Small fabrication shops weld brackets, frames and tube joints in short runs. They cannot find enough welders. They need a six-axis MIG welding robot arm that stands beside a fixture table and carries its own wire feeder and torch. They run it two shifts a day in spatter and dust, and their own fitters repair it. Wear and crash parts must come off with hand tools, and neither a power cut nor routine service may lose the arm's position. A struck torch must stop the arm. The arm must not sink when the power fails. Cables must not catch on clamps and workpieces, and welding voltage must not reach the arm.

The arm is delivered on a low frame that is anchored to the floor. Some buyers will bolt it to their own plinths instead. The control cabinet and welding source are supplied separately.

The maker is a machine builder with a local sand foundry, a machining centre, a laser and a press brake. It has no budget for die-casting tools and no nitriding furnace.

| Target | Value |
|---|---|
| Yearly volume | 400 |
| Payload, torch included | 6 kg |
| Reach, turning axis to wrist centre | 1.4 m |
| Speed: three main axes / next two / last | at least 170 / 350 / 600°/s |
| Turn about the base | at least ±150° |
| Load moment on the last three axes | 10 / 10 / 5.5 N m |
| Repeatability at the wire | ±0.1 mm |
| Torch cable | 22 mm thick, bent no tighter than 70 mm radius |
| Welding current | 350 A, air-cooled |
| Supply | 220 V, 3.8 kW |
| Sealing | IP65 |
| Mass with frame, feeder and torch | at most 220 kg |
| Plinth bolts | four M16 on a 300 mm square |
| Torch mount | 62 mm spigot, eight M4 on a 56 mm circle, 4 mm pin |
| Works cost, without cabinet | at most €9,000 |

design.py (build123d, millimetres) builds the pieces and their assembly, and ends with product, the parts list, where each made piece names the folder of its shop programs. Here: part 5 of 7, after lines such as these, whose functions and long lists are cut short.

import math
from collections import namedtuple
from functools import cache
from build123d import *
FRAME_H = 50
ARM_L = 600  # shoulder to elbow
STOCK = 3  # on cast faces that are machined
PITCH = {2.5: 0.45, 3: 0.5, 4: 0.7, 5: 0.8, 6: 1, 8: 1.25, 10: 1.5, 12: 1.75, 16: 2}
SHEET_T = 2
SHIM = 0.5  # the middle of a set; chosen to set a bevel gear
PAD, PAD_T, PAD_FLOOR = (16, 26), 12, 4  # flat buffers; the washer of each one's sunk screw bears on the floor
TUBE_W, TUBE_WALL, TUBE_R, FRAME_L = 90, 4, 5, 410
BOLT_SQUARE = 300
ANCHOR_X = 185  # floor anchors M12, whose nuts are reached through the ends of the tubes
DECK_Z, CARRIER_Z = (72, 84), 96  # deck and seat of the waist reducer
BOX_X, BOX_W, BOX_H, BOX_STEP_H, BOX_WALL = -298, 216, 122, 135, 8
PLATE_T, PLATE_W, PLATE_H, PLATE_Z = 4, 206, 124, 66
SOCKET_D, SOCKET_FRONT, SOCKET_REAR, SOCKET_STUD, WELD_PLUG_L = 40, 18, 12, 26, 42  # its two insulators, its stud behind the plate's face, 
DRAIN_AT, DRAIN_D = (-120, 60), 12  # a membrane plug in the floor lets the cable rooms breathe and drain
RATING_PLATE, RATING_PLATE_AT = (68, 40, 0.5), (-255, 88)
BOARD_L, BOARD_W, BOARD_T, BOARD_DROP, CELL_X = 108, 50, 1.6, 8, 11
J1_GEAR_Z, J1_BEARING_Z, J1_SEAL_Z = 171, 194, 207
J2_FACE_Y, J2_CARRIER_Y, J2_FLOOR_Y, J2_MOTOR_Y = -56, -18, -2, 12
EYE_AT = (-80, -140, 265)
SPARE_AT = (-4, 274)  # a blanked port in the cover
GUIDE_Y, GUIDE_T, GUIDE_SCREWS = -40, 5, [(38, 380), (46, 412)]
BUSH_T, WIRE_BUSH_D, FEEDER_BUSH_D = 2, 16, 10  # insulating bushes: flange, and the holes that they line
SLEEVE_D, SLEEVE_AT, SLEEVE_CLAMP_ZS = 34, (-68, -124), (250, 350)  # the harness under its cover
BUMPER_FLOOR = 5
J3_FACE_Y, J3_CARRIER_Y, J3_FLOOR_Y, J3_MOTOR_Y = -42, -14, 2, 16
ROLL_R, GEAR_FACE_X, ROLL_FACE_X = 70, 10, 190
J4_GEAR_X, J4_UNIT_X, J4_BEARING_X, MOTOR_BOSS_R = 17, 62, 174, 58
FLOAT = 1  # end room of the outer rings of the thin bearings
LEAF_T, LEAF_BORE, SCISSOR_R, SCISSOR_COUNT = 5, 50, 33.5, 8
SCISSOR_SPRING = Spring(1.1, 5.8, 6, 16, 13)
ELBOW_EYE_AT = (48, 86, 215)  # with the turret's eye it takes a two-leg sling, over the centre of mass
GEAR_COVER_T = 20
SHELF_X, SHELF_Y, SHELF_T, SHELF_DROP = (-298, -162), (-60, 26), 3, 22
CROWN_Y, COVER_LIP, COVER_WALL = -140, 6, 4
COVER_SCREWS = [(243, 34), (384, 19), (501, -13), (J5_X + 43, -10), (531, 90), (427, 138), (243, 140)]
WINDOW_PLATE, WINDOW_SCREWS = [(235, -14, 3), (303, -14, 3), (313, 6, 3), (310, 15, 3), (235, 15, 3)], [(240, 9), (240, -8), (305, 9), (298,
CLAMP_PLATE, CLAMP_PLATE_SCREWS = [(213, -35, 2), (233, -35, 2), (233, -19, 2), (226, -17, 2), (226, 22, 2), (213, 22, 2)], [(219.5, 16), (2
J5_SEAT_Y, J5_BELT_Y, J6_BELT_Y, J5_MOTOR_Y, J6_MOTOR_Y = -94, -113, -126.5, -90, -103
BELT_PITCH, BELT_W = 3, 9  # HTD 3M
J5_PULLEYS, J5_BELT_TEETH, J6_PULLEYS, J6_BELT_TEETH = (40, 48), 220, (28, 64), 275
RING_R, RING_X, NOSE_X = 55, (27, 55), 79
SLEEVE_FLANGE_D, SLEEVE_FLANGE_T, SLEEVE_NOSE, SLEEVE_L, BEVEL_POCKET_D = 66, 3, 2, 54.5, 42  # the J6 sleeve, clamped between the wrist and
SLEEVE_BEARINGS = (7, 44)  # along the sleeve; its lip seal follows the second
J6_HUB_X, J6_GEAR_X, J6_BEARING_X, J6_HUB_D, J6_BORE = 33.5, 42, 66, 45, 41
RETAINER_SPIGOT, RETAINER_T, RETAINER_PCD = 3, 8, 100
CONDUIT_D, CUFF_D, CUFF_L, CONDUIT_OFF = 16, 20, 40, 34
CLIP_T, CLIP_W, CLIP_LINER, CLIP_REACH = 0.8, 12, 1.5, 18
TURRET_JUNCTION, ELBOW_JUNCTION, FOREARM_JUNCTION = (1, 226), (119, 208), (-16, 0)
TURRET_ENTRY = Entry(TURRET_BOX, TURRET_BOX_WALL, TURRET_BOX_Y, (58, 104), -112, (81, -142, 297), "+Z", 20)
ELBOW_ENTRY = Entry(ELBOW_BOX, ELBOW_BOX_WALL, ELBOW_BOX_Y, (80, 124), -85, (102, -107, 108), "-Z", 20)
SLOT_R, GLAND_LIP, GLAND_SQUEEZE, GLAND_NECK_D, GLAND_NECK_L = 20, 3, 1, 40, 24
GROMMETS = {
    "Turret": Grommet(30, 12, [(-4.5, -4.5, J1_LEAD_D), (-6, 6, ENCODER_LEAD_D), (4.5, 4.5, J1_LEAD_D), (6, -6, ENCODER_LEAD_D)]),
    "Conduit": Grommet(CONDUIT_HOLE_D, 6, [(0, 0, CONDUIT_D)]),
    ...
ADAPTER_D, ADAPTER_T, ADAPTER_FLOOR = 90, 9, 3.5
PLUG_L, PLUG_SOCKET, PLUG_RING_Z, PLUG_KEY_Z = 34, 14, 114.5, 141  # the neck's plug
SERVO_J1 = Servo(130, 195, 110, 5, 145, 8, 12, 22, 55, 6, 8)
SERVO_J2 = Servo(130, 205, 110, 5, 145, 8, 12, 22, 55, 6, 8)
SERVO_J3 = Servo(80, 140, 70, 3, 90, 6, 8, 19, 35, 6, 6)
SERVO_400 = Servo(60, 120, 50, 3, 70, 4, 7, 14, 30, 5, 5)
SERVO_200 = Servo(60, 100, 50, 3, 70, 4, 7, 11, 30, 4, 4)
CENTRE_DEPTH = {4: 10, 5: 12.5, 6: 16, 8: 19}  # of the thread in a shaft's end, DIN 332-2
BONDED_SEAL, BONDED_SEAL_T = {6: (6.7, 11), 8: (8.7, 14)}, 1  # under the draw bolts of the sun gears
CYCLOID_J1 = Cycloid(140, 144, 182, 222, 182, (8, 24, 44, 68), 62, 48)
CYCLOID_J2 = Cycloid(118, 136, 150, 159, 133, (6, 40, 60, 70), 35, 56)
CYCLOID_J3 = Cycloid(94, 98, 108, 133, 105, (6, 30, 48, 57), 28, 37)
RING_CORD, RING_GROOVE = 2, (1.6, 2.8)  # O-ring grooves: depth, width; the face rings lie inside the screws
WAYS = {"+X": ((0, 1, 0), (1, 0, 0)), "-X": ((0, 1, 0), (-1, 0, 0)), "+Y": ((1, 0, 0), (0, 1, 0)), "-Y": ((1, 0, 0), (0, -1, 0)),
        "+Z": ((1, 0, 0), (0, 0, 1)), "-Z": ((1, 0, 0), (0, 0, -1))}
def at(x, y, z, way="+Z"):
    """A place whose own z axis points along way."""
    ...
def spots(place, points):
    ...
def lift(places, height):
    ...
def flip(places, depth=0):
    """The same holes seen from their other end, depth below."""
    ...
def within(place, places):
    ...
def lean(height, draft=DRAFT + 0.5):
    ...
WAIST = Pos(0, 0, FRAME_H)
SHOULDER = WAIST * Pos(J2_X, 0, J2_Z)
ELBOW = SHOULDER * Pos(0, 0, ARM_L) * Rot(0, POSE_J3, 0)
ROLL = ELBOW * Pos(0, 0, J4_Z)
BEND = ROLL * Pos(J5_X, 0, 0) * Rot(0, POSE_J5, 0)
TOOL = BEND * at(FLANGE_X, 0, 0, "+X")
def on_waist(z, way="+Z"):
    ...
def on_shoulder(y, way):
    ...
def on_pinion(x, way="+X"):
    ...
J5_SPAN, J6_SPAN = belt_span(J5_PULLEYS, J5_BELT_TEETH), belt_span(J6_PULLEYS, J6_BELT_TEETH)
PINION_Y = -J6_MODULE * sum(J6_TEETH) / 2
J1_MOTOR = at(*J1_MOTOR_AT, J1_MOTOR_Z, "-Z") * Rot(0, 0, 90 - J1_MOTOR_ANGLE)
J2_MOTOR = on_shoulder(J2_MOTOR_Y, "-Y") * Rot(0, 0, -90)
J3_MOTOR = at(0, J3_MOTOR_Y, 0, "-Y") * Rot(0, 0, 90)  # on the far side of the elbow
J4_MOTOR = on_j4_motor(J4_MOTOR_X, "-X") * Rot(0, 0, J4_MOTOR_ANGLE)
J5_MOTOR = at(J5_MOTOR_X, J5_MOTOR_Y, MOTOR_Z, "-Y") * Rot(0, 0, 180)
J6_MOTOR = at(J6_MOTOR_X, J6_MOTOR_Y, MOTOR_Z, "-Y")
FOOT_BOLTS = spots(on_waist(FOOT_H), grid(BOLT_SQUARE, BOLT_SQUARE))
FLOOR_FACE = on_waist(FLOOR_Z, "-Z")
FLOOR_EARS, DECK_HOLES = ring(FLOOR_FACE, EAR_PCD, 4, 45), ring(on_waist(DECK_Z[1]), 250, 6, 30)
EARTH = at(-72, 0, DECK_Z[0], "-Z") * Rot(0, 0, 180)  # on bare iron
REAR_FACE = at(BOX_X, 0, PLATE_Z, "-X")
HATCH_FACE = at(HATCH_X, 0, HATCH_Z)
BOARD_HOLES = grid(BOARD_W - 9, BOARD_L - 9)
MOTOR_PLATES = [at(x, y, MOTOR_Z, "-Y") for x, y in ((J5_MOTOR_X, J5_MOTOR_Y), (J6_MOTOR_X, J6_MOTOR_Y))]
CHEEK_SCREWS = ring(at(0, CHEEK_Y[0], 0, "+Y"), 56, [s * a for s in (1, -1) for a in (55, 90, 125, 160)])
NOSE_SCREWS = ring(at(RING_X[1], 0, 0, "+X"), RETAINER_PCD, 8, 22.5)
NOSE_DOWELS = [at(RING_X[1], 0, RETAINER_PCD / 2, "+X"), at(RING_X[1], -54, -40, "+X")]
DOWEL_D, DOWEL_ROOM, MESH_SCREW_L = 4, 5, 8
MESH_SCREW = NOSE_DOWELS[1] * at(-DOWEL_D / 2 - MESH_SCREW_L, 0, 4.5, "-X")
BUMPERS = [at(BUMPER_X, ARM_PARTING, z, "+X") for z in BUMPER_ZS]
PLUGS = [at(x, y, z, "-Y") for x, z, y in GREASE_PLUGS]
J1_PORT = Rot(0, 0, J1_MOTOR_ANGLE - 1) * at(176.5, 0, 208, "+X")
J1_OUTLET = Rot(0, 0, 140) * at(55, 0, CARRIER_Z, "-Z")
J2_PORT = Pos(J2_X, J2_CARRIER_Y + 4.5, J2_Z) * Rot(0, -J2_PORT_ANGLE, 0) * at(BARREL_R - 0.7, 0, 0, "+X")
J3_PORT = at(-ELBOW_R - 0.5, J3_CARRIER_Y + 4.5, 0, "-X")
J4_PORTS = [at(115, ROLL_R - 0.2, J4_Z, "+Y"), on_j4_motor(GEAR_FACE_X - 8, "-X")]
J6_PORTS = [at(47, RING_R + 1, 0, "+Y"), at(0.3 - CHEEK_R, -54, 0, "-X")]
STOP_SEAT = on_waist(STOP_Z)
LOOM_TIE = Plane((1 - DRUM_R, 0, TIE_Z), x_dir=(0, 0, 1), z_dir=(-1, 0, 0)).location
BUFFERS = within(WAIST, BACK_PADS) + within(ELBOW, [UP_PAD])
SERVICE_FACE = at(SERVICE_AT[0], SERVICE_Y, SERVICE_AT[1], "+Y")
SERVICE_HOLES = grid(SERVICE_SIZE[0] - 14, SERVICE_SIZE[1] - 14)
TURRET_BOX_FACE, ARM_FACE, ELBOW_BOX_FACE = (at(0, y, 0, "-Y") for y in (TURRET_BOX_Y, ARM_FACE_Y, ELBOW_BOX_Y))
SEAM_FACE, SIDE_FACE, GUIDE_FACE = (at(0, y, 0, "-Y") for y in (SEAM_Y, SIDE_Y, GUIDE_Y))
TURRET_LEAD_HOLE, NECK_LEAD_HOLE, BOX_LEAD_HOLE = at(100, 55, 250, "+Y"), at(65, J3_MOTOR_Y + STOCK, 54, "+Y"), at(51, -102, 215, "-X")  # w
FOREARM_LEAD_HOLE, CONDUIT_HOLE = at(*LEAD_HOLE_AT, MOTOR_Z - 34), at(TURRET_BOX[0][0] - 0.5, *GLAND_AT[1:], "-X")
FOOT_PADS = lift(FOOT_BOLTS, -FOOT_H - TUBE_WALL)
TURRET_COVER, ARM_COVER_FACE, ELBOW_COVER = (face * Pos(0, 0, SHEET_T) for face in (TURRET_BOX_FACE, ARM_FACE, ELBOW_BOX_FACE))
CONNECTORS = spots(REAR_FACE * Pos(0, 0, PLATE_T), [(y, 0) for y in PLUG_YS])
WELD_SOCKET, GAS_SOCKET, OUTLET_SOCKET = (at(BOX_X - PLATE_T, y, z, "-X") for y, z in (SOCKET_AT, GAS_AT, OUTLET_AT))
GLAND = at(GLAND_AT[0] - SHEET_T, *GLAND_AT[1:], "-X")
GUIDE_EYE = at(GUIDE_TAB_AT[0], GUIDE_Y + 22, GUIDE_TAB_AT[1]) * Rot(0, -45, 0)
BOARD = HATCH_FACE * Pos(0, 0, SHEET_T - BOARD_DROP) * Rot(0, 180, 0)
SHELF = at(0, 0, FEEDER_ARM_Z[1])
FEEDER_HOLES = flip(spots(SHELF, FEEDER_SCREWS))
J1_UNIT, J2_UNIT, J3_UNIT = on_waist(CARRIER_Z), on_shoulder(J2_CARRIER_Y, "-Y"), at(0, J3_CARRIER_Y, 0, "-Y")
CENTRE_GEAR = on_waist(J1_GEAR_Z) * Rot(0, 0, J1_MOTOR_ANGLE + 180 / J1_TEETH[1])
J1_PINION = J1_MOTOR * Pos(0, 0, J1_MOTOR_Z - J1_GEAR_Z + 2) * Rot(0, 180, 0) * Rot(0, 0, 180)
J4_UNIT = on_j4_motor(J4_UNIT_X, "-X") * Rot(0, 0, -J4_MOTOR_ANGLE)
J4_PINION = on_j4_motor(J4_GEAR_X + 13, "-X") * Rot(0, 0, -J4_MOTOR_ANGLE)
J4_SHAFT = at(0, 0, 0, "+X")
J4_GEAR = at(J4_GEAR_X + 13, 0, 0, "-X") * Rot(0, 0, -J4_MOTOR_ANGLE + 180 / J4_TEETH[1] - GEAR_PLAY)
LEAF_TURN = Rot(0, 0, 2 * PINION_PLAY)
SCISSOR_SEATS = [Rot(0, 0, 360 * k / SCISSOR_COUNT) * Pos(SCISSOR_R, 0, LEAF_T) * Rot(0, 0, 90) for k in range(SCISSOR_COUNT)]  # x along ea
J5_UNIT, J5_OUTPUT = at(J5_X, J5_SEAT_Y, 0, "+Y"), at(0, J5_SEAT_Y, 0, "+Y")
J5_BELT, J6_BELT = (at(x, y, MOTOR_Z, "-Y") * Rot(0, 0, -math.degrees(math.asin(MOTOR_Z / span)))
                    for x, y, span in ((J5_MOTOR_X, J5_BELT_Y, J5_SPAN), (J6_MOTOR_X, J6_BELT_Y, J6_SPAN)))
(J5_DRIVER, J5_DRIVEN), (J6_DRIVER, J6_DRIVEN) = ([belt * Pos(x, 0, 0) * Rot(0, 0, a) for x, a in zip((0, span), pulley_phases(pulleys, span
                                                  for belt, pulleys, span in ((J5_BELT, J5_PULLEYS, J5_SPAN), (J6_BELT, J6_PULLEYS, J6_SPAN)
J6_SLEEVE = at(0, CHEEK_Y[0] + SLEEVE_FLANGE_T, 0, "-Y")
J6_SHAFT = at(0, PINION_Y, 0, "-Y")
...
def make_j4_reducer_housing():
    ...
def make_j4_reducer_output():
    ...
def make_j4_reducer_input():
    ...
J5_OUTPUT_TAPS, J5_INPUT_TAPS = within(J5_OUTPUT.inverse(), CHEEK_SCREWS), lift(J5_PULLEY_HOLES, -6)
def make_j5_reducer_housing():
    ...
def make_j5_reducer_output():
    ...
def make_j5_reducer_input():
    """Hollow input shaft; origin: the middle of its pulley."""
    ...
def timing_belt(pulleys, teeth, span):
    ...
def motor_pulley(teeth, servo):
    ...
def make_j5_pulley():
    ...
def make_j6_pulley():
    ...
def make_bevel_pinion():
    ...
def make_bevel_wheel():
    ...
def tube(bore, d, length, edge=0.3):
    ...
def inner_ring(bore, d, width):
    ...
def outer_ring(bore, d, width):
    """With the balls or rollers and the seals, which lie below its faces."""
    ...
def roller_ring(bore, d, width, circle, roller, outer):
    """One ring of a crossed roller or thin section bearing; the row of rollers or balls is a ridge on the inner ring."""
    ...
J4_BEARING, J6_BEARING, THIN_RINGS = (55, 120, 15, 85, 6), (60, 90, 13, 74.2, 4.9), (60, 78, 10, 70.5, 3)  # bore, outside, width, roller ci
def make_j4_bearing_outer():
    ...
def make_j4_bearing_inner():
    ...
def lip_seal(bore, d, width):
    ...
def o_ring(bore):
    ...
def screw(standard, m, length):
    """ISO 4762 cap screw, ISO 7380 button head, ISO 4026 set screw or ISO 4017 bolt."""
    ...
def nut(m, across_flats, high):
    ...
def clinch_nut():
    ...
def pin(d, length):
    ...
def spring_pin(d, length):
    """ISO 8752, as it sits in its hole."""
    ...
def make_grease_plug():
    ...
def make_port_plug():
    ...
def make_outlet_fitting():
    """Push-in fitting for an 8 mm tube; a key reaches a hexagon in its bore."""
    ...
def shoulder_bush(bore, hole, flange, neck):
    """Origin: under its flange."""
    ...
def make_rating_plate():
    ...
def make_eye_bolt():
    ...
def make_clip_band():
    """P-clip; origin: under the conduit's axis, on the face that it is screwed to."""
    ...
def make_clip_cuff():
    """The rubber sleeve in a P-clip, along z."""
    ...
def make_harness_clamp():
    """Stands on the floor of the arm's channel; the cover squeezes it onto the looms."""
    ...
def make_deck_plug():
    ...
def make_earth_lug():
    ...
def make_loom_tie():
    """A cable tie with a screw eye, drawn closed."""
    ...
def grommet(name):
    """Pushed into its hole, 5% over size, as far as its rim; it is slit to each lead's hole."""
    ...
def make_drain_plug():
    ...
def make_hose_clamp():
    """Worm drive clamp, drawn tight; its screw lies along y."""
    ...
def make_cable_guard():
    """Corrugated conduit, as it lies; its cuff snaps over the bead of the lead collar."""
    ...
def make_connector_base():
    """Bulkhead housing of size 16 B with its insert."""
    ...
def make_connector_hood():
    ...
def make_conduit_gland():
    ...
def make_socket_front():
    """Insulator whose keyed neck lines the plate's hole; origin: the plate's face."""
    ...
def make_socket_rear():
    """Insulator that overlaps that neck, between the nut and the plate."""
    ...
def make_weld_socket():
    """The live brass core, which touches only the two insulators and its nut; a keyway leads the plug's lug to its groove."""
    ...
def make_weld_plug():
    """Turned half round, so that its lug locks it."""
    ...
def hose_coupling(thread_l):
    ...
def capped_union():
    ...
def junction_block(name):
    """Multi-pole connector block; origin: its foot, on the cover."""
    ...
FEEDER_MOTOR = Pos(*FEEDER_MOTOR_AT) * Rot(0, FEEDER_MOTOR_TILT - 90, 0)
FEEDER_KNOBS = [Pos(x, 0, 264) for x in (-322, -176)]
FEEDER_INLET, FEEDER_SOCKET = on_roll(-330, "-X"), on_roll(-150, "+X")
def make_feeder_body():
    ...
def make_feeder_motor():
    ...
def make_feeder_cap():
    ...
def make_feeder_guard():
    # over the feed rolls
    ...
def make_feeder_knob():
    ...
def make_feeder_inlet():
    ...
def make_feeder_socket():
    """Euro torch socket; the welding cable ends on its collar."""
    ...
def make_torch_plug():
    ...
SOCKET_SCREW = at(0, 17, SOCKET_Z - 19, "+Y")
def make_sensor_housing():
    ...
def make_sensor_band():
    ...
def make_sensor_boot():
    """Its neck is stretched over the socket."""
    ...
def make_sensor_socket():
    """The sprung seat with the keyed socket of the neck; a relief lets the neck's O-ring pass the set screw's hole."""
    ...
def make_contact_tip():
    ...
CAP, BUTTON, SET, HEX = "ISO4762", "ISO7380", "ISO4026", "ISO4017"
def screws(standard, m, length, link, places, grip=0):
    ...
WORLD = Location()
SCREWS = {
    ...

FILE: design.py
    "Forearm cover screw": screws(CAP, 4, 12, ROLL, spots(SEAM_FACE, COVER_SCREWS), COVER_LIP - 1),
    "Service cover screw": screws(BUTTON, 4, 10, ROLL, spots(SERVICE_FACE, SERVICE_HOLES), SHEET_T),
    "Forearm junction screw": screws(BUTTON, 4, 10, ROLL, spots(SERVICE_FACE, junction_holes(FOREARM_JUNCTION)), SHEET_T),
    "Side plate screw": screws(BUTTON, 3, 8, ROLL, spots(SIDE_FACE, WINDOW_SCREWS + CLAMP_PLATE_SCREWS), SHEET_T),
    "Wrist screw": screws(CAP, 4, 30, BEND, CHEEK_SCREWS, 22),
    "Flange housing screw": screws(CAP, 4, 40, BEND, NOSE_SCREWS, NOSE_X - RING_X[1] + RETAINER_T),
    "Mesh screw, thread lock": screws(SET, 3, MESH_SCREW_L, BEND, [MESH_SCREW]),
    "J6 gear screw, thread lock": screws(CAP, 3, 20, BEND * J6_GEAR, flip(lift(J6_GEAR_HOLES, J6_GEAR_X + 6))),
    "Adapter screw": screws(CAP, 4, 12, TOOL, FLANGE_HOLES, ADAPTER_FLOOR),
    "Sensor screw": screws(CAP, 4, 12, TOOL, SENSOR_HOLES, 4),
    "Neck screw": screws(SET, 8, 10, TOOL, [SOCKET_SCREW]),
    "Bracket screw, thread lock": screws(BUTTON, 5, 8, WORLD, BRACKET_HOLES, SHEET_T),
    "Clip screw, thread lock": screws(BUTTON, 5, 8, WORLD, CLIP_HOLES, 2 * CLIP_T),
}


def placed(name):
    return [p * screw(*SCREWS[name][:3]) for p in SCREWS[name].places]


def spigot_o_ring(place, unit):
    bore, z = spigot_ring(unit)
    return place * Pos(0, 0, z) * o_ring(bore)


def face_o_ring(place, unit):
    return place * Pos(0, 0, RING_GROOVE[0] / 2) * o_ring(unit.face_ring)


# ================================================================ cables
def stops_of(*runs):
    """Each run is a body, its place, and points there. A cable passes a point along the circle through it and its neighbours, or along the place's z axis in the sense of a fourth number."""
    stops = [(body, (place * Pos(*p[:3])).position, Plane(place).z_dir * sum(p[3:])) for body, place, *points in runs for p in points]
    line = [p for _, p, _ in stops]
    ways = [(b - p) / (b - p).length ** 2 + (p - a) / (p - a).length ** 2 for a, p, b in zip([line[0] * 2 - line[1], *line], line, [*line[1:], line[-1] * 2 - line[-2]])]
    return [[body, xyz(p), xyz((held_way if held_way.length else way).normalized())] for (body, p, held_way), way in zip(stops, ways)]


def cable(d, finish, *runs):
    return {"d": d, "finish": finish, "through": stops_of(*runs)}


def xyz(v, digits=3):
    return [round(c, digits) for c in v]


def plane_run(y, *points):
    return [(x, y, z) for x, z in points]


def plug_end(motor, servo, k, side=0):
    """A lead's last two points: at a motor's power (0) or encoder (1) plug; a small plug is entered from its top, or from a side."""
    back, half = plug_places(servo)[k][0], servo.frame / 2
    if servo.frame > 100:
        return [xyz((motor * Pos(half + 35, y, -back)).position) for y in (36, 32)]
    return [xyz((motor * Pos(half + (5 if side else 10 + step), side * (9 + step), -back)).position) for step in (2, 0)]


def beside(points, *shift):
    return [xyz(Vector(*p) + Vector(*shift)) for p in points]


def through_grommet(body, place, name, k):
    _, length, leads = GROMMETS[name]
    return (body, place, *[(*leads[k][:2], z, 1) for z in (-length, 2)])


def through_gland(body, place, sense):
    return (body, place, *[(0, 0, z, sense) for z in (-GLAND_NECK_L, GLAND_LIP + 1)[::sense]])


def in_harness(stops, u, v):
    """The runs of a loom that lies at (u, v) in the section of the harness, with v toward the arm's far side."""
    return [(body, Plane(p, Vector(0, 1, 0).cross(Vector(way)), way).location, (u, v, 0, 1)) for body, p, way in stops]


def through_clamp(body, clamp, sense=1):
    return (body, clamp, *[(sense * x, 0, CONDUIT_OFF) for x in (-CUFF_L / 2 - 2, 2 - CUFF_L / 2, CUFF_L / 2 - 2, CUFF_L / 2 + 2)])


# ================================================================ words of the product
COUNTS = {"Side tube": 2, "Cross tube": 2, "Foot pad": 4, "Gland clamp": 2, "Foot washer": 4, "Board standoff": 4, "Connector base": 2, "Connector hood": 2, "Bumper": 2, "Bumper sleeve": 2, "Bumper washer": 2, "Deck plug": 6, "Harness clamp": 2, "Grease plug": 2,
          "J6 shaft bearing inner": 2, "J6 shaft bearing outer": 2, "Feeder knob": 2, "Motor plate": 2, "Housing dowel": 2, "Clinch nut": len(BRACKET_HOLES),
          "Anchor pad": 4, "Eye bolt": 2, "Port plug": 7, "Buffer pad": 3, "Pad sleeve": 3, "Pad washer": 3, "Wire bush": 2, "Feeder bush": 2, "Feeder washer": 2, "Scissor spring": SCISSOR_COUNT,
          **{name: len(row.places) for name, row in SCREWS.items()}}
CLAMP_PIECES = ["Clamp bracket", "Clip band", "Clip cuff", "Clip nut", "Clip screw, thread lock"]


def copies(*names):
    """Every copy of each piece; a name that ends in a number stands for that copy alone."""
    return [copy for name in names for copy in ([name] if name.rpartition("-")[2].isdigit() else [f"{name}-{k + 1}" for k in range(COUNTS.get(name, 1))])]


def clamp_numbers(body):
    return [k + 1 for k, clamp in enumerate(ALL_CLAMPS) if clamp in CLAMPS[body]]


def paired(name, body):
    """The copies of a piece that each conduit clamp of a body has twice."""
    return [f"{name}-{2 * k - j}" for k in clamp_numbers(body) for j in (1, 0)]


def clamp_copies(body):
    return [f"{name}-{k}" for k in clamp_numbers(body) for name in CLAMP_PIECES] + paired("Bracket screw, thread lock", body) + paired("Clinch nut", body)


def heading(place, way="+Z"):
    return xyz((place * Pos(*WAYS[way][1])).position - place.position, 6)


def put(place, way, travel, *names):
    return {"put": [c for name in names for c in ([name] if name[0] == "@" else copies(name))], "from": heading(place, way), "travel": travel}


def drive_in(name, *numbers, travel=None):
    row = SCREWS[name]
    return put(row.places[numbers[0] - 1 if numbers else 0], "+Z", travel or row.length + 10, *([f"{name}-{k}" for k in numbers] or [name]))


def group(name, first, *steps):
    return {"group": name, "steps": [{"put": copies(*first)}, *steps]}


def clamp_steps(body):
    steps = []
    for k, clamp in zip(clamp_numbers(body), CLAMPS[body]):
        steps += [group(f"bracket {k}", [f"Clamp bracket-{k}"], put(clamp, "+Y", 8, f"Clip nut-{k}")), put(clamp, "+Z", 20, f"@bracket {k}"), drive_in("Bracket screw, thread lock", 2 * k - 1, 2 * k),
                  put(clamp, "-Y", 20, f"Clip band-{k}", f"Clip cuff-{k}"), drive_in("Clip screw, thread lock", k)]
    return steps


def made(material, finish):
    return {"material": material, "finish": finish}


def held(datum, *features):
    """A piece's drawing: a point on the face that it seats on, and its fits, each a point on its skin and a band."""
    return {"general": "ISO 2768-mK", "datums": [list(datum), list(features[0][0])], "features": [{"at": list(p), "size": band, "ra": 1.6} for p, band in features]}


def thread(place, m, length, male=False, pitch=None):
    return {"male": male, "d": m, "pitch": pitch or PITCH[m], "from": xyz(place.position), "to": xyz((place * Pos(0, 0, -length)).position)}


def threads(places, m, length):
    return [thread(p, m, length) for p in places]


def bought(name, grams, finish="steel", material="steel", threaded=()):
    return {"bought": name, "grams": grams, "finish": finish, "material": material, **({"threads": list(threaded)} if threaded else {})}


def motor(joint, servo, name, grams):
    centre = thread(Pos(0, 0, servo.shaft_l), servo.centre, CENTRE_DEPTH[servo.centre])
    return {f"{joint} motor": bought(name, round(0.78 * grams), BLACK, "aluminium"), f"{joint} rotor": bought(name, round(0.22 * grams), threaded=[centre])}


def bearing(piece, name, grams):
    return {f"{piece} inner": bought(name, round(0.37 * grams)), f"{piece} outer": bought(name, round(0.63 * grams))}


def hinge(name, on, moves, place, way="+Z", span=None, posed=0):
    return {"name": name, "type": "hinge", "on": on, "moves": moves, "at": xyz(place.position), "axis": heading(place, way), **({"range": [a - posed for a in span]} if span else {})}


def couple(follows, drive, follower, driver, **words):
    return {"follows": follows, "drive": drive, "between": copies(follower, driver), **words}


CREAM, BLACK, GREY = "#ece8d8 paint", "black paint", "#45484d paint"
# The foundry heat-treats the A356 castings to T6 before they are machined
A356, PLATE, SHEET_STEEL = "aluminium A356", "aluminium 6061-T6", "mild steel S235"
# The gears are of steel that is tempered as sold (30 HRC), and no quench follows their hobbing, but for the small J6 pinion, whose mesh is set afterwards.
# A heat treater plasma-nitrides the others at 500 C to 600 HV, which leaves them true; the shop has no such step
GEAR_STEEL = "alloy steel 42CrMo4"
SERVO = "AC servo motor {} rated, 5000 at most, 220 V, with 24 V holding brake {} N m and 17-bit absolute encoder"
SEALED_SERVO = SERVO + ", oil seal on the shaft"  # for J1 and J4, whose flanges shut a gear room
J1_REDUCER = "hollow cycloidal reducer size 50C, 32.5:1, 490 N m, with its main bearings, tilting moment 1764 N m"
J2_REDUCER = "compact cycloidal reducer, 159 across, 120:1, 570 N m, peak 1425 N m, with its main bearings, tilting moment 1700 N m"
J3_REDUCER = "cycloidal reducer size 25N, 104:1, 245 N m, with its main bearings, tilting moment 784 N m"
J4_REDUCER = "strain wave gearbox size 20, 50:1, with crossed roller output bearing"
J5_REDUCER = "hollow strain wave reducer size 20, 50:1, with crossed roller output bearing"
SENSOR = "torch collision sensor, hollow, with trip switch and insulated, keyed neck socket"
CONNECTOR = "heavy-duty connector size 16 B with hood and locking bow, keyed; inserts: 6 poles 40 A and 36 poles 10 A (power), 72 poles (signal)"
BUFFER_RUBBER, GLAND_RUBBER = "rubber NBR", "rubber EPDM"  # 90 and 50 Shore A
WELD_SOCKET_UNIT = "insulated welding panel socket 35-50 mm2, 400 A, EN 60974-12, with keyed insulators and cable plug"
P_CLIP = "conduit clip 20 mm with a long rubber cuff, steel band 12 wide, M5"
THIN_BEARING = "thin section bearing 60 x 78 x 10, radial, 11.4 kN"

if __name__ == "__main__":
    side_tube, cross_tube, bumper, motor_plate, clamp_bracket = make_side_tube(), make_cross_tube(), make_bumper(), make_motor_plate(), make_clamp_bracket()
    port_plug, eye_bolt, grease_plug, clip_band, clip_cuff = make_port_plug(), make_eye_bolt(), make_grease_plug(), make_clip_band(), make_clip_cuff()
    connector_base, connector_hood, feeder_knob, deck_plug = make_connector_base(), make_connector_hood(), make_feeder_knob(), make_deck_plug()
    harness_clamp, anchor_pad, buffer_pad, scissor_spring = make_harness_clamp(), make_anchor_pad(), make_buffer_pad(), make_scissor_spring()
    wire_bush, feeder_bush, wire_coupling = shoulder_bush(12.2, WIRE_BUSH_D, 26, GUIDE_T / 2 - 0.1), shoulder_bush(6.4, FEEDER_BUSH_D, 18, SHELF_T + 2), GUIDE_EYE * Pos(0, 0, BUSH_T)
    ports = within(WAIST, [J1_PORT, J2_PORT]) + within(ELBOW, [J3_PORT, *J4_PORTS]) + within(BEND, J6_PORTS)
    spring_ends = [[ELBOW * J4_PINION * p * at(side * SCISSOR_SPRING.fitted / 2, 0, 0, "+X") for side in (-1, 1)] for p in SCISSOR_SEATS]
    spare_port, foot_pad, hose_clamp = TURRET_COVER * Pos(*SPARE_AT), make_foot_pad(), make_hose_clamp()
    turret_gland, elbow_gland, j6_sleeve = WAIST * entry_place(TURRET_ENTRY), ELBOW * entry_place(ELBOW_ENTRY), BEND * J6_SLEEVE

    turret_grommet, neck_grommet, box_grommet = WAIST * TURRET_LEAD_HOLE * Pos(0, 0, 0.7), ELBOW * NECK_LEAD_HOLE, ELBOW * BOX_LEAD_HOLE * Pos(0, 0, 1)
    hose_clamps = [gland * Pos(0, 0, 1 - GLAND_NECK_L) * Rot(0, 0, turn) for gland, turn in ((turret_gland, 0), (elbow_gland, 180))]
    rating_plate = at(RATING_PLATE_AT[0], lean(RATING_PLATE_AT[1] + STOCK, 1.2) - BOX_W / 2 - 1, RATING_PLATE_AT[1], "-Y") * Rot(-1.2, 0, 0)
    sides = (-BOLT_SQUARE / 2, BOLT_SQUARE / 2)
    j1_unit, j2_unit, j3_unit, nozzle = WAIST * J1_UNIT, WAIST * J2_UNIT, SHOULDER * Pos(0, 0, ARM_L) * J3_UNIT, TOOL * NECK_END
    assembly = Compound(children=[
        *[Pos(0, y, FRAME_H / 2) * side_tube for y in sides],  # Side tube
        *[Pos(x, 0, FRAME_H / 2) * Rot(0, 0, 90) * cross_tube for x in sides],  # Cross tube
        *[WAIST * p * foot_pad for p in FOOT_PADS],  # Foot pad
        *[Pos(0, y, TUBE_WALL) * Rot(0, 0, turn) * Pos(ANCHOR_X, 0, 0) * anchor_pad for y in sides for turn in (0, 180)],  # Anchor pad
        *[WAIST * p * tube(17, 30, 3, 0) for p in FOOT_BOLTS],  # Foot washer
        WAIST * make_base(),  # Base-1
        WAIST * FLOOR_FACE * make_base_floor(),  # Base floor-1
        WAIST * FLOOR_FACE * Pos(*DRAIN_AT, SHEET_T) * make_drain_plug(),  # Drain plug-1
        WAIST * rating_plate * make_rating_plate(),  # Rating plate-1
        WAIST * STOP_SEAT * make_stop_block(),  # Stop block-1
        WAIST * STOP_SEAT * make_stop_cushion(),  # Stop cushion-1
        *[WAIST * p * deck_plug for p in flip(DECK_HOLES, DECK_Z[1] - DECK_Z[0])],  # Deck plug
        WAIST * EARTH * make_earth_lug(),  # Earth lug-1
        WAIST * EARTH * Pos(0, 0, 1) * tube(5.3, 10, 0.6, 0),  # Earth lock washer-1
        WAIST * REAR_FACE * make_connector_plate(),  # Connector plate-1
        *[WAIST * p * connector_base for p in CONNECTORS],  # Connector base
        *[WAIST * p * connector_hood for p in CONNECTORS],  # Connector hood
        WAIST * WELD_SOCKET * make_weld_socket(),  # Welding socket-1
        WAIST * WELD_SOCKET * make_socket_front(),  # Socket front insulator-1
        WAIST * WELD_SOCKET * make_socket_rear(),  # Socket rear insulator-1
        WAIST * flip([WELD_SOCKET], PLATE_T + SOCKET_REAR)[0] * nut(20, 26, 5),  # Socket nut-1
        WAIST * WELD_SOCKET * make_weld_plug(),  # Welding plug-1
        WAIST * GAS_SOCKET * hose_coupling(12),  # Gas coupling-1
        WAIST * flip([GAS_SOCKET], PLATE_T)[0] * nut(12, 18, 6),  # Gas coupling nut-1
        WAIST * OUTLET_SOCKET * capped_union(),  # Grease outlet-1
        WAIST * flip([OUTLET_SOCKET], PLATE_T)[0] * nut(12, 18, 6),  # Outlet nut-1
        WAIST * HATCH_FACE * make_battery_lid(),  # Battery lid-1
        *[WAIST * p * tube(3, 4.2, BOARD_DROP, 0) for p in flip(spots(HATCH_FACE, BOARD_HOLES), -SHEET_T)],  # Board standoff
        WAIST * BOARD * make_battery_board(),  # Battery board-1
        # waist
        j1_unit * make_j1_reducer_carrier(),  # J1 reducer carrier-1
        j1_unit * make_j1_reducer_case(),  # J1 reducer case-1
        WAIST * CENTRE_GEAR * Pos(0, 0, CARRIER_Z - J1_GEAR_Z) * make_j1_reducer_input(),  # J1 reducer input-1
        spigot_o_ring(j1_unit, CYCLOID_J1),  # J1 case ring-1
        face_o_ring(j1_unit, CYCLOID_J1),  # J1 face ring-1
        j1_unit * make_cable_tube(),  # Cable tube-1
        j1_unit * make_waist_liner(),  # Waist liner-1
        WAIST * J1_OUTLET * make_outlet_fitting(),  # Outlet fitting-1
        WAIST * LOOM_TIE * make_loom_tie(),  # Loom tie-1
        WAIST * CENTRE_GEAR * make_centre_gear(),  # Centre gear-1
        WAIST * on_waist(J1_BEARING_Z) * roller_ring(*THIN_RINGS, False),  # Centre gear bearing inner-1
        WAIST * on_waist(J1_BEARING_Z) * roller_ring(*THIN_RINGS, True),  # Centre gear bearing outer-1
        WAIST * on_waist(J1_SEAL_Z + 8, "-Z") * lip_seal(45, 62, 8),  # J1 seal-1
        WAIST * make_turret(),  # Turret-1
        WAIST * J1_MOTOR * servo_case(SERVO_J1),  # J1 motor-1
        WAIST * J1_MOTOR * servo_rotor(SERVO_J1),  # J1 rotor-1
        WAIST * J1_PINION * make_j1_pinion(),  # J1 pinion-1
        WAIST * TURRET_BOX_FACE * make_turret_cover(),  # Turret cover-1
        WAIST * TURRET_BOX_FACE * Pos(*TURRET_JUNCTION) * junction_block("Turret"),  # Turret junction-1
        WAIST * spare_port * capped_union(),  # Spare port-1
        WAIST * flip([spare_port], SHEET_T)[0] * nut(12, 18, 6),  # Spare port nut-1
        WAIST * GLAND * make_conduit_gland(),  # Conduit gland-1
        WAIST * flip([GLAND], SHEET_T)[0] * nut(25, 30, 3.5),  # Gland nut-1
        *[p * eye_bolt for p in (WAIST * at(*EYE_AT) * Rot(0, 0, 90), ELBOW * at(*ELBOW_EYE_AT))],  # Eye bolt
        *[p * buffer_pad for p in BUFFERS],  # Buffer pad
        *[p * tube(4.2, 6, PAD_FLOOR, 0) for p in BUFFERS],  # Pad sleeve
        *[p * tube(4.3, 9, 0.8, 0) for p in lift(BUFFERS, PAD_FLOOR)],  # Pad washer
        *[p * port_plug for p in ports],  # Port plug
        WAIST * GUIDE_FACE * make_wire_guide(),  # Wire guide-1
        *[WAIST * p * wire_bush for p in (GUIDE_EYE, *flip([GUIDE_EYE], GUIDE_T))],  # Wire bush
        WAIST * wire_coupling * hose_coupling(18),  # Wire coupling-1
        WAIST * flip([GUIDE_EYE], GUIDE_T + BUSH_T)[0] * nut(12, 18, 6),  # Wire coupling nut-1
        WAIST * at(0, J2_MOTOR_Y, 0, "+Y") * make_plug_bracket(),  # Plug bracket-1
        # shoulder
        j2_unit * make_j2_reducer_carrier(),  # J2 reducer carrier-1
        j2_unit * make_j2_reducer_case(),  # J2 reducer case-1
        WAIST * J2_SUN * make_j2_reducer_input(),  # J2 reducer input-1
        WAIST * J2_SUN_END * tube(*BONDED_SEAL[SERVO_J2.centre], BONDED_SEAL_T, 0),  # J2 bolt seal-1
        spigot_o_ring(j2_unit, CYCLOID_J2),  # J2 case ring-1
        face_o_ring(j2_unit, CYCLOID_J2),  # J2 face ring-1
        WAIST * on_shoulder(J2_FLOOR_Y, "-Y") * lip_seal(35, 52, 7),  # J2 seal-1
        WAIST * J2_MOTOR * servo_case(SERVO_J2),  # J2 motor-1
        WAIST * J2_MOTOR * servo_rotor(SERVO_J2),  # J2 rotor-1
        SHOULDER * make_lower_arm(),  # Lower arm-1
        SHOULDER * ARM_FACE * make_harness_cover(),  # Harness cover-1
        *[SHOULDER * Pos(*SLEEVE_AT, z) * harness_clamp for z in SLEEVE_CLAMP_ZS],  # Harness clamp
        *[SHOULDER * p * bumper for p in BUMPERS],  # Bumper
        *[SHOULDER * p * tube(6.2, 9, BUMPER_FLOOR, 0) for p in BUMPERS],  # Bumper sleeve
        *[SHOULDER * p * tube(6.4, 12, 1.6, 0) for p in lift(BUMPERS, BUMPER_FLOOR)],  # Bumper washer
        *[SHOULDER * p * grease_plug for p in PLUGS],  # Grease plug
        # elbow
        j3_unit * make_j3_reducer_case(),  # J3 reducer case-1
        ELBOW * J3_UNIT * make_j3_reducer_carrier(),  # J3 reducer carrier-1
        ELBOW * J3_SUN * make_j3_reducer_input(),  # J3 reducer input-1
        ELBOW * J3_SUN_END * tube(*BONDED_SEAL[SERVO_J3.centre], BONDED_SEAL_T, 0),  # J3 bolt seal-1
        spigot_o_ring(j3_unit, CYCLOID_J3),  # J3 case ring-1
        face_o_ring(j3_unit, CYCLOID_J3),  # J3 face ring-1
        ELBOW * at(0, J3_FLOOR_Y, 0, "-Y") * lip_seal(28, 40, 7),  # J3 seal-1
        ELBOW * at(0, J3_FLOOR_Y, 0, "+Y") * make_screw_ring(),  # Screw ring-1
        ELBOW * J3_MOTOR * servo_case(SERVO_J3),  # J3 motor-1
        ELBOW * J3_MOTOR * servo_rotor(SERVO_J3),  # J3 rotor-1
        ELBOW * make_elbow_housing(),  # Elbow housing-1
        ELBOW * ELBOW_BOX_FACE * make_elbow_cover(),  # Elbow cover-1
        ELBOW * ELBOW_BOX_FACE * Pos(*ELBOW_JUNCTION) * junction_block("Elbow"),  # Elbow junction-1
        # roll
        ELBOW * J4_MOTOR * servo_case(SERVO_400),  # J4 motor-1
        ELBOW * J4_MOTOR * servo_rotor(SERVO_400),  # J4 rotor-1
        ELBOW * J4_UNIT * make_j4_reducer_housing(),  # J4 reducer housing-1
        ELBOW * J4_WAVE * make_j4_reducer_input(),  # J4 reducer input-1
        ELBOW * J4_UNIT * make_j4_reducer_output(),  # J4 reducer output-1
        ELBOW * J4_PINION * make_j4_pinion(),  # J4 pinion-1
        ELBOW * J4_PINION * LEAF_TURN * make_j4_pinion_leaf(),  # J4 pinion leaf-1
        *[p * scissor_spring for p, _ in spring_ends],  # Scissor spring
        ROLL * J4_GEAR * make_j4_gear(),  # J4 gear-1
        ROLL * J4_SHAFT * make_j4_shaft(),  # J4 shaft-1
        ROLL * J4_SHAFT * make_guide_tube(),  # Guide tube-1
        ROLL * J4_SHAFT * make_guide_foot(),  # Guide foot-1
        ROLL * J4_SHAFT * make_lead_collar(),  # Lead collar-1
        ROLL * make_cable_guard(),  # Cable guard-1
        ROLL * at(J4_BEARING_X - 3, 0, 0, "-X") * lip_seal(75, 90, 8),  # J4 front seal-1
        ROLL * at(J4_BEARING_X, 0, 0, "+X") * make_j4_bearing_inner(),  # J4 bearing inner-1
        ROLL * at(J4_BEARING_X, 0, 0, "+X") * make_j4_bearing_outer(),  # J4 bearing outer-1
        ROLL * at(GEAR_FACE_X + FLOAT, 0, 0, "-X") * roller_ring(*THIN_RINGS, False),  # J4 rear bearing inner-1
        ROLL * at(GEAR_FACE_X + FLOAT, 0, 0, "-X") * roller_ring(*THIN_RINGS, True),  # J4 rear bearing outer-1
        ROLL * at(GEAR_FACE_X - GEAR_COVER_T, 0, 0, "+X") * lip_seal(60, 80, 8),  # J4 seal-1
        ELBOW * make_gear_cover(),  # Gear cover-1
        ROLL * make_forearm(),  # Forearm-1
        ROLL * make_forearm_cover(),  # Forearm cover-1
        ROLL * SIDE_FACE * make_window_plate(),  # Window plate-1
        ROLL * SIDE_FACE * make_index_plate(),  # Index plate-1
        ROLL * SERVICE_FACE * make_service_cover(),  # Service cover-1
        ROLL * SERVICE_FACE * Pos(*FOREARM_JUNCTION) * junction_block("Forearm"),  # Forearm junction-1
        # bend
        *[ROLL * p * motor_plate for p in MOTOR_PLATES],  # Motor plate
        ROLL * J5_MOTOR * servo_case(SERVO_400),  # J5 motor-1
        ROLL * J5_DRIVER * Pos(0, 0, J5_BELT_Y - J5_MOTOR_Y) * servo_rotor(SERVO_400),  # J5 rotor-1
        ROLL * J5_DRIVER * motor_pulley(J5_PULLEYS[0], SERVO_400),  # J5 motor pulley-1
        ROLL * J5_BELT * timing_belt(J5_PULLEYS, J5_BELT_TEETH, J5_SPAN),  # J5 belt-1
        ROLL * J5_DRIVEN * make_j5_pulley(),  # J5 pulley-1
        ROLL * J5_DRIVEN * make_j5_reducer_input(),  # J5 reducer input-1
        ROLL * J5_UNIT * make_j5_reducer_housing(),  # J5 reducer housing-1
        BEND * J5_OUTPUT * make_j5_reducer_output(),  # J5 reducer output-1
        BEND * make_wrist_housing(),  # Wrist housing-1
        # flange
        ROLL * J6_MOTOR * servo_case(SERVO_200),  # J6 motor-1
        ROLL * J6_DRIVER * Pos(0, 0, J6_BELT_Y - J6_MOTOR_Y) * servo_rotor(SERVO_200),  # J6 rotor-1
        ROLL * J6_DRIVER * motor_pulley(J6_PULLEYS[0], SERVO_200),  # J6 motor pulley-1
        ROLL * J6_BELT * timing_belt(J6_PULLEYS, J6_BELT_TEETH, J6_SPAN),  # J6 belt-1
        ROLL * J6_DRIVEN * make_j6_pulley(),  # J6 pulley-1
        j6_sleeve * make_j6_sleeve(),  # J6 sleeve-1
        j6_sleeve * Pos(0, 0, -RING_GROOVE[0] / 2) * o_ring(BEVEL_POCKET_D),  # J6 sleeve ring-1
        j6_sleeve * at(0, 0, SLEEVE_L, "-Z") * lip_seal(8, 16.2, 5),  # J6 shaft seal-1
        *[j6_sleeve * Pos(0, 0, z) * inner_ring(8, 16, 5) for z in SLEEVE_BEARINGS],  # J6 shaft bearing inner
        *[j6_sleeve * Pos(0, 0, z) * outer_ring(8, 16, 5) for z in SLEEVE_BEARINGS],  # J6 shaft bearing outer
        BEND * J6_SHAFT * make_j6_shaft(),  # J6 shaft-1
        BEND * J6_SHAFT * make_bevel_pinion(),  # Bevel pinion-1
        BEND * J6_SHAFT * Pos(0, 0, PINION_Y + 72 - SHIM) * tube(8.1, 12, SHIM, 0),  # Bevel pinion shim-1
        BEND * on_pinion(23 - SHIM) * tube(13, 16, SHIM, 0),  # Bevel wheel shim-1
        BEND * J6_SHAFT * at(-6, 0, 20.5, "+X") * spring_pin(2, 12),  # Bevel pinion pin-1
        BEND * J6_PINION * make_bevel_wheel(),  # Bevel wheel-1
        BEND * J6_PINION * at(-7, 0, 15, "+X") * spring_pin(2.5, 14),  # Bevel wheel pin-1
        BEND * J6_PINION * make_j6_pinion(),  # J6 pinion-1
        BEND * on_pinion(23) * inner_ring(8, 16, 5),  # Pinion rear bearing inner-1
        BEND * on_pinion(23) * outer_ring(8, 16, 5),  # Pinion rear bearing outer-1
        BEND * on_pinion(28) * tube(8.1, 10.5, 7, 0),  # Pinion spacer-1
        BEND * on_pinion(35) * inner_ring(8, 19, 6),  # Pinion front bearing inner-1
        BEND * on_pinion(35) * outer_ring(8, 19, 6),  # Pinion front bearing outer-1
        BEND * J6_GEAR * make_j6_gear(),  # J6 gear-1
        BEND * J6_GEAR * make_cable_liner(),  # Cable liner-1
        BEND * at(J6_BEARING_X, 0, 0, "+X") * roller_ring(*J6_BEARING, False),  # J6 bearing inner-1
        BEND * at(J6_BEARING_X, 0, 0, "+X") * roller_ring(*J6_BEARING, True),  # J6 bearing outer-1
        BEND * make_flange_housing(),  # Flange housing-1
        *[BEND * p * pin(DOWEL_D, 16) for p in lift(NOSE_DOWELS, -7)],  # Housing dowel
        BEND * at(NOSE_X, 0, 0, "+X") * make_bearing_retainer(),  # Bearing retainer-1
        BEND * at(NOSE_X + RETAINER_T, 0, 0, "-X") * lip_seal(70, 82, 7),  # J6 front seal-1
        BEND * at(J6_GEAR_X - 9, 0, 0, "+X") * lip_seal(J6_HUB_D, 62, 8),  # J6 rear seal-1
        TOOL * make_tool_flange(),  # Tool flange-1
        # torch
        TOOL * FLANGE_PIN[0] * Pos(0, 0, -8) * pin(4, 12),  # Flange pin-1
        TOOL * make_torch_adapter(),  # Torch adapter-1
        TOOL * make_sensor_housing(),  # Sensor housing-1
        TOOL * make_sensor_band(),  # Sensor band-1
        TOOL * make_sensor_boot(),  # Sensor boot-1
        TOOL * make_sensor_socket(),  # Sensor socket-1
        TOOL * make_neck_plug(),  # Neck plug-1
        TOOL * make_torch_neck(),  # Torch neck-1
        TOOL * PLUG_KEY * Pos(0, 0, -3) * pin(3, 6),  # Neck key-1
        TOOL * Pos(0, 0, PLUG_RING_Z) * o_ring(13),  # Neck ring-1
        TOOL * make_neck_jacket(),  # Neck jacket-1
        nozzle * make_neck_ferrule(),  # Neck ferrule-1
        nozzle * make_tip_holder(),  # Tip holder-1
        nozzle * make_contact_tip(),  # Contact tip-1
        nozzle * make_nozzle_insulator(),  # Nozzle insulator-1
        nozzle * make_gas_nozzle(),  # Gas nozzle-1
        # wire feeder
        ELBOW * make_feeder_arm(),  # Feeder arm-1
        ELBOW * SHELF * make_feeder_shelf(),  # Feeder shelf-1
        ELBOW * make_feeder_insulator(),  # Feeder insulator-1
        *[ELBOW * p * feeder_bush for p in FEEDER_HOLES],  # Feeder bush
        *[ELBOW * p * tube(6.4, 12, 1.6, 0) for p in lift(FEEDER_HOLES, BUSH_T)],  # Feeder washer
        ELBOW * make_feeder_body(),  # Feeder body-1
        ELBOW * FEEDER_MOTOR * make_feeder_motor(),  # Feeder motor-1
        ELBOW * make_feeder_cap(),  # Feeder cap-1
        ELBOW * make_feeder_guard(),  # Feeder guard-1
        *[ELBOW * p * feeder_knob for p in FEEDER_KNOBS],  # Feeder knob
        ELBOW * FEEDER_INLET * make_feeder_inlet(),  # Feeder inlet-1
        ELBOW * FEEDER_SOCKET * make_feeder_socket(),  # Feeder socket-1
        ELBOW * FEEDER_SOCKET * make_torch_plug(),  # Torch plug-1
        # glands, grommets and conduit clamps
        turret_gland * make_turret_gland(),  # Turret gland-1
        elbow_gland * make_elbow_gland(),  # Elbow gland-1
        *[p * hose_clamp for p in hose_clamps],  # Gland clamp
        turret_grommet * grommet("Turret"),  # Turret grommet-1
        WAIST * CONDUIT_HOLE * grommet("Conduit"),  # Conduit grommet-1
        neck_grommet * grommet("Neck"),  # Neck grommet-1
        box_grommet * grommet("Box"),  # Box grommet-1
        ROLL * FOREARM_LEAD_HOLE * grommet("Forearm"),  # Forearm grommet-1
        *[p * clamp_bracket for p in ALL_CLAMPS],  # Clamp bracket
        *[p * CLIP * clip_band for p in ALL_CLAMPS],  # Clip band
        *[p * at(0, 0, CONDUIT_OFF, "+X") * clip_cuff for p in ALL_CLAMPS],  # Clip cuff
        *[p * clinch_nut() for p in flip(BRACKET_HOLES, SHEET_T)],  # Clinch nut
        *[p * clinch_nut() for p in flip(CLIP_HOLES, SHEET_T)],  # Clip nut
        # screws
        *placed("Foot bolt"),  # Foot bolt
        *placed("Base floor screw"),  # Base floor screw
        *placed("Earth screw"),  # Earth screw
        *placed("Connector plate screw"),  # Connector plate screw
        *placed("Connector screw"),  # Connector screw
        *placed("Battery lid screw"),  # Battery lid screw
        *placed("Board screw"),  # Board screw
        *placed("J1 carrier screw"),  # J1 carrier screw
        *placed("Cable tube screw"),  # Cable tube screw
        *placed("Tie screw"),  # Tie screw
        *placed("Stop screw"),  # Stop screw
        *placed("J1 case screw"),  # J1 case screw
        *placed("Centre gear screw, thread lock"),  # Centre gear screw, thread lock
        *placed("J1 motor screw"),  # J1 motor screw
        *placed("J1 pinion screw, thread lock"),  # J1 pinion screw, thread lock
        *placed("J2 carrier screw"),  # J2 carrier screw
        *placed("J2 motor screw"),  # J2 motor screw
        *placed("J2 draw bolt, thread lock"),  # J2 draw bolt, thread lock
        *placed("Turret cover screw"),  # Turret cover screw
        *placed("Turret junction screw"),  # Turret junction screw
        *placed("Wire guide screw, thread lock"),  # Wire guide screw, thread lock
        *placed("Plug bracket screw"),  # Plug bracket screw
        *placed("J2 case screw"),  # J2 case screw
        *placed("J3 case screw"),  # J3 case screw
        *placed("Harness cover screw"),  # Harness cover screw
        *placed("Bumper screw, thread lock"),  # Bumper screw, thread lock
        *placed("Pad screw, thread lock"),  # Pad screw, thread lock
        *placed("J3 carrier screw"),  # J3 carrier screw
        *placed("J3 motor screw"),  # J3 motor screw
        *placed("J3 draw bolt, thread lock"),  # J3 draw bolt, thread lock
        *placed("J4 draw bolt, thread lock"),  # J4 draw bolt, thread lock
        *placed("J4 motor screw"),  # J4 motor screw
        *placed("J4 reducer screw"),  # J4 reducer screw
        *placed("J4 pinion screw, thread lock"),  # J4 pinion screw, thread lock
        *placed("J4 bearing screw"),  # J4 bearing screw
        *placed("Gear cover screw"),  # Gear cover screw
        *placed("Guide foot screw, thread lock"),  # Guide foot screw, thread lock
        *placed("Elbow cover screw"),  # Elbow cover screw
        *placed("Elbow junction screw"),  # Elbow junction screw
        *placed("Feeder arm screw"),  # Feeder arm screw
        *placed("Shelf screw, thread lock"),  # Shelf screw, thread lock
        *placed("Feeder screw, thread lock"),  # Feeder screw, thread lock
        *placed("Feeder motor screw"),  # Feeder motor screw
        *placed("Feeder cap screw"),  # Feeder cap screw
        *placed("Guard screw"),  # Guard screw
        *placed("J4 gear screw, thread lock"),  # J4 gear screw, thread lock
        *placed("Forearm screw"),  # Forearm screw
        *placed("J5 reducer screw"),  # J5 reducer screw
        *placed("J5 pulley screw, thread lock"),  # J5 pulley screw, thread lock
        *placed("J5 motor screw"),  # J5 motor screw
        *placed("J6 motor screw"),  # J6 motor screw
        *placed("Motor plate screw"),  # Motor plate screw
        *placed("J5 key screw, thread lock"),  # J5 key screw, thread lock
        *placed("J6 key screw, thread lock"),  # J6 key screw, thread lock
        *placed("J6 pulley screw, thread lock"),  # J6 pulley screw, thread lock
        *placed("Forearm cover screw"),  # Forearm cover screw
        *placed("Service cover screw"),  # Service cover screw
        *placed("Forearm junction screw"),  # Forearm junction screw
        *placed("Side plate screw"),  # Side plate screw
        *placed("Wrist screw"),  # Wrist screw
        *placed("Flange housing screw"),  # Flange housing screw
        *placed("Mesh screw, thread lock"),  # Mesh screw, thread lock
        *placed("J6 gear screw, thread lock"),  # J6 gear screw, thread lock
        *placed("Adapter screw"),  # Adapter screw
        *placed("Sensor screw"),  # Sensor screw
        *placed("Neck screw"),  # Neck screw
        *placed("Bracket screw, thread lock"),  # Bracket screw, thread lock
        *placed("Clip screw, thread lock"),  # Clip screw, thread lock
    ])

    made_pieces = {
        **{name: made(SHEET_STEEL, GREY) for name in ("Side tube", "Cross tube", "Anchor pad", "Foot pad")},
        "Base": made("cast iron", BLACK), "Turret": made("ductile iron", CREAM),
        **{name: made(A356, CREAM) for name in ("Lower arm", "Elbow housing", "Forearm", "Forearm cover", "Wrist housing")},
        **{name: made(PLATE, CREAM) for name in ("Gear cover", "Flange housing")},
        **{name: made(SHEET_STEEL, BLACK) for name in ("Base floor", "Connector plate", "Battery lid", "Turret cover", "Wire guide", "Plug bracket", "Harness cover", "Elbow cover", "Clamp bracket",
                                                       "Feeder shelf", "Window plate", "Index plate", "Service cover", "Stop block")},
        "Motor plate": made(SHEET_STEEL, "zinc steel"), "Screw ring": made("steel C45", "steel"), "Scissor spring": made("spring steel", "steel"), "Bearing retainer": made(SHEET_STEEL, CREAM),
        **{name: made(GEAR_STEEL, "steel") for name in ("Centre gear", "J1 pinion", "J4 pinion", "J4 pinion leaf", "J4 gear", "J6 pinion", "J6 gear", "J6 shaft")},
        "J6 sleeve": made("steel C45", "steel"), "Guide tube": made("PA6", "#26282c plastic"),
        **{name: made("steel C45", "blackened steel") for name in ("Cable tube", "J4 shaft", "Tool flange")},
        "Torch adapter": made("phenolic laminate", BLACK), "Feeder arm": made(PLATE, BLACK),
        **{name: made("brass C360", "brass") for name in ("Neck plug", "Neck ferrule", "Tip holder")}, "Torch neck": made("copper", "copper"), "Gas nozzle": made("copper", "copper"),
        "Cable liner": made("acetal (POM)", "white plastic"), **{name: made("PA12", "white plastic") for name in ("Waist liner", "Guide foot", "Lead collar")},
        **{name: made(BUFFER_RUBBER, "black rubber") for name in ("Bumper", "Buffer pad", "Stop cushion")}, **{name: made(GLAND_RUBBER, "black rubber") for name in ("Turret gland", "Elbow gland")},
        "Feeder insulator": made("phenolic laminate", "#1c1c1c plastic"), "Battery board": made("FR4", "green"),
    }
    made_pieces["Torch neck"]["threads"] = [thread(NECK_END, 10, 12, pitch=1)]
    made_pieces["Tip holder"]["threads"] = [thread(Pos(0, 0, -2), 10, 8, True, 1), thread(Pos(0, 0, 14), 14, 14, True, 1), thread(Pos(0, 0, 45), 6, 11)]
    made_pieces["Gas nozzle"]["threads"] = [thread(Pos(0, 0, 15), 18, 13, pitch=1)]
    bought_pieces = {
        **{name: {"bought": f"{row.standard} M{row.m}x{row.length}", "finish": "blackened steel" if row.standard in (CAP, SET) else "zinc steel"} for name, row in SCREWS.items()},
        "Foot washer": {"bought": "ISO7089 M16"}, "Board standoff": {"bought": f"STANDOFF M3x{BOARD_DROP}"},
        **{name: {"bought": "ISO4035 M12x1"} for name in ("Gas coupling nut", "Wire coupling nut", "Outlet nut", "Spare port nut")},
        **{name: {**bought(f"slotted spring pin ISO 8752 {size}, heavy duty", grams, material="spring steel"), "flexible": True}
           for name, size, grams in (("Bevel pinion pin", "2 x 12", 0.2), ("Bevel wheel pin", "2.5 x 14", 0.3))},
        "Clinch nut": {"bought": "CLINCH M5"}, "Clip nut": {"bought": "CLINCH M5"}, "Housing dowel": {"bought": "ISO2338 4x16"}, "Flange pin": {"bought": "ISO2338 4x12"},
        "J6 sleeve ring": {"bought": f"ORING {BEVEL_POCKET_D}x{RING_CORD}"},
        **{f"{joint} bolt seal": bought("bonded seal M{}, {:g} x {:g} x {:g}, nitrile, 400 bar".format(m, *BONDED_SEAL[m], BONDED_SEAL_T), 0.5, "zinc steel")
           for joint, m in (("J2", SERVO_J2.centre), ("J3", SERVO_J3.centre))},
        "Neck key": {"bought": "ISO2338 3x6"}, "Neck ring": {"bought": f"ORING 13x{RING_CORD}"}, "Feeder washer": {"bought": "ISO7089 M6"},
        **{f"{name} {side}": {"bought": f"BEARING {size}"} for name, size in (("J6 shaft bearing", 688), ("Pinion rear bearing", 688), ("Pinion front bearing", 698)) for side in ("inner", "outer")},
        **{f"J{k + 1} {name} ring": {"bought": f"ORING {bore:g}x{RING_CORD}"} for k, unit in enumerate((CYCLOID_J1, CYCLOID_J2, CYCLOID_J3))
           for name, bore in (("case", spigot_ring(unit)[0]), ("face", unit.face_ring))},
        **{f"{name} seal": bought(f"rotary shaft seal {size}, type A, nbr", grams, "black rubber", "rubber NBR") for name, size, grams in (
            ("J1", "45 x 62 x 8", 17), ("J2", "35 x 52 x 7", 13), ("J3", "28 x 40 x 7", 8), ("J4", "60 x 80 x 8", 26), ("J4 front", "75 x 90 x 8", 24),
            ("J6 front", "70 x 82 x 7", 16), ("J6 rear", "45 x 62 x 8", 17), ("J6 shaft", "8 x 16 x 5", 1.5))},
        **bearing("Centre gear bearing", THIN_BEARING, 105), **bearing("J4 rear bearing", THIN_BEARING, 105),
        **bearing("J4 bearing", "crossed roller bearing 55 x 120 x 15 with plain bolt holes in both rings, sealed on both sides, static 29.5 kN", 1000),
        **bearing("J6 bearing", "crossed roller bearing 60 x 90 x 13, split outer ring, 24.3 kN", 300),
        **motor("J1", SERVO_J1, SEALED_SERVO.format("1.5 kW, 4.8 N m, 3000 rpm", 12), 9200), **motor("J2", SERVO_J2, SERVO.format("2 kW, 6.4 N m, 3000 rpm", 12), 10600),
        **motor("J3", SERVO_J3, SERVO.format("0.9 kW, 2.9 N m, 3000 rpm", 4), 3400), **motor("J4", SERVO_400, SEALED_SERVO.format("400 W, 1.27 N m, 3000 rpm", 1.5), 1600),
        **motor("J5", SERVO_400, SERVO.format("400 W, 1.27 N m, 3000 rpm", 1.5), 1600), **motor("J6", SERVO_200, SERVO.format("200 W, 0.64 N m, 3000 rpm", 1.5), 1200),
        "J1 reducer case": bought(J1_REDUCER, 6400), "J1 reducer input": bought(J1_REDUCER, 900, threaded=threads(J1_INPUT_TAPS, 5, 6)),
        "J1 reducer carrier": bought(J1_REDUCER, 7300, threaded=threads(J1_CARRIER_TAPS, 10, 20) + threads(J1_TUBE_TAPS, 4, 9) + [thread(*J1_OUTLET_TAP, 10, 9, pitch=1)]),
        "J2 reducer case": bought(J2_REDUCER, 2600, threaded=threads(J2_CASE_TAPS, 6, 20)), "J2 reducer input": bought(J2_REDUCER, 350),
        "J2 reducer carrier": bought(J2_REDUCER, 5400, threaded=threads(J2_CARRIER_TAPS, 8, 16)),
        "J3 reducer case": bought(J3_REDUCER, 1300), "J3 reducer input": bought(J3_REDUCER, 180), "J3 reducer carrier": bought(J3_REDUCER, 2500, threaded=threads(J3_CARRIER_TAPS, 8, 16)),
        "J4 reducer housing": bought(J4_REDUCER, 560), "J4 reducer input": bought(J4_REDUCER, 90), "J4 reducer output": bought(J4_REDUCER, 330, threaded=threads(J4_OUTPUT_TAPS, 5, 10)),
        "J5 reducer housing": bought(J5_REDUCER, 560), "J5 reducer input": bought(J5_REDUCER, 80, threaded=threads(J5_INPUT_TAPS, 3, 4.7)),
        "J5 reducer output": bought(J5_REDUCER, 360, threaded=threads(J5_OUTPUT_TAPS, 4, 11)),
        **{f"{joint} belt": {**bought(f"timing belt HTD 3M, 3 mm pitch, {BELT_W} wide, endless, {teeth * BELT_PITCH} long, {teeth} teeth", 15, "black rubber", "rubber CR"), "flexible": True}
           for joint, teeth in (("J5", J5_BELT_TEETH), ("J6", J6_BELT_TEETH))},
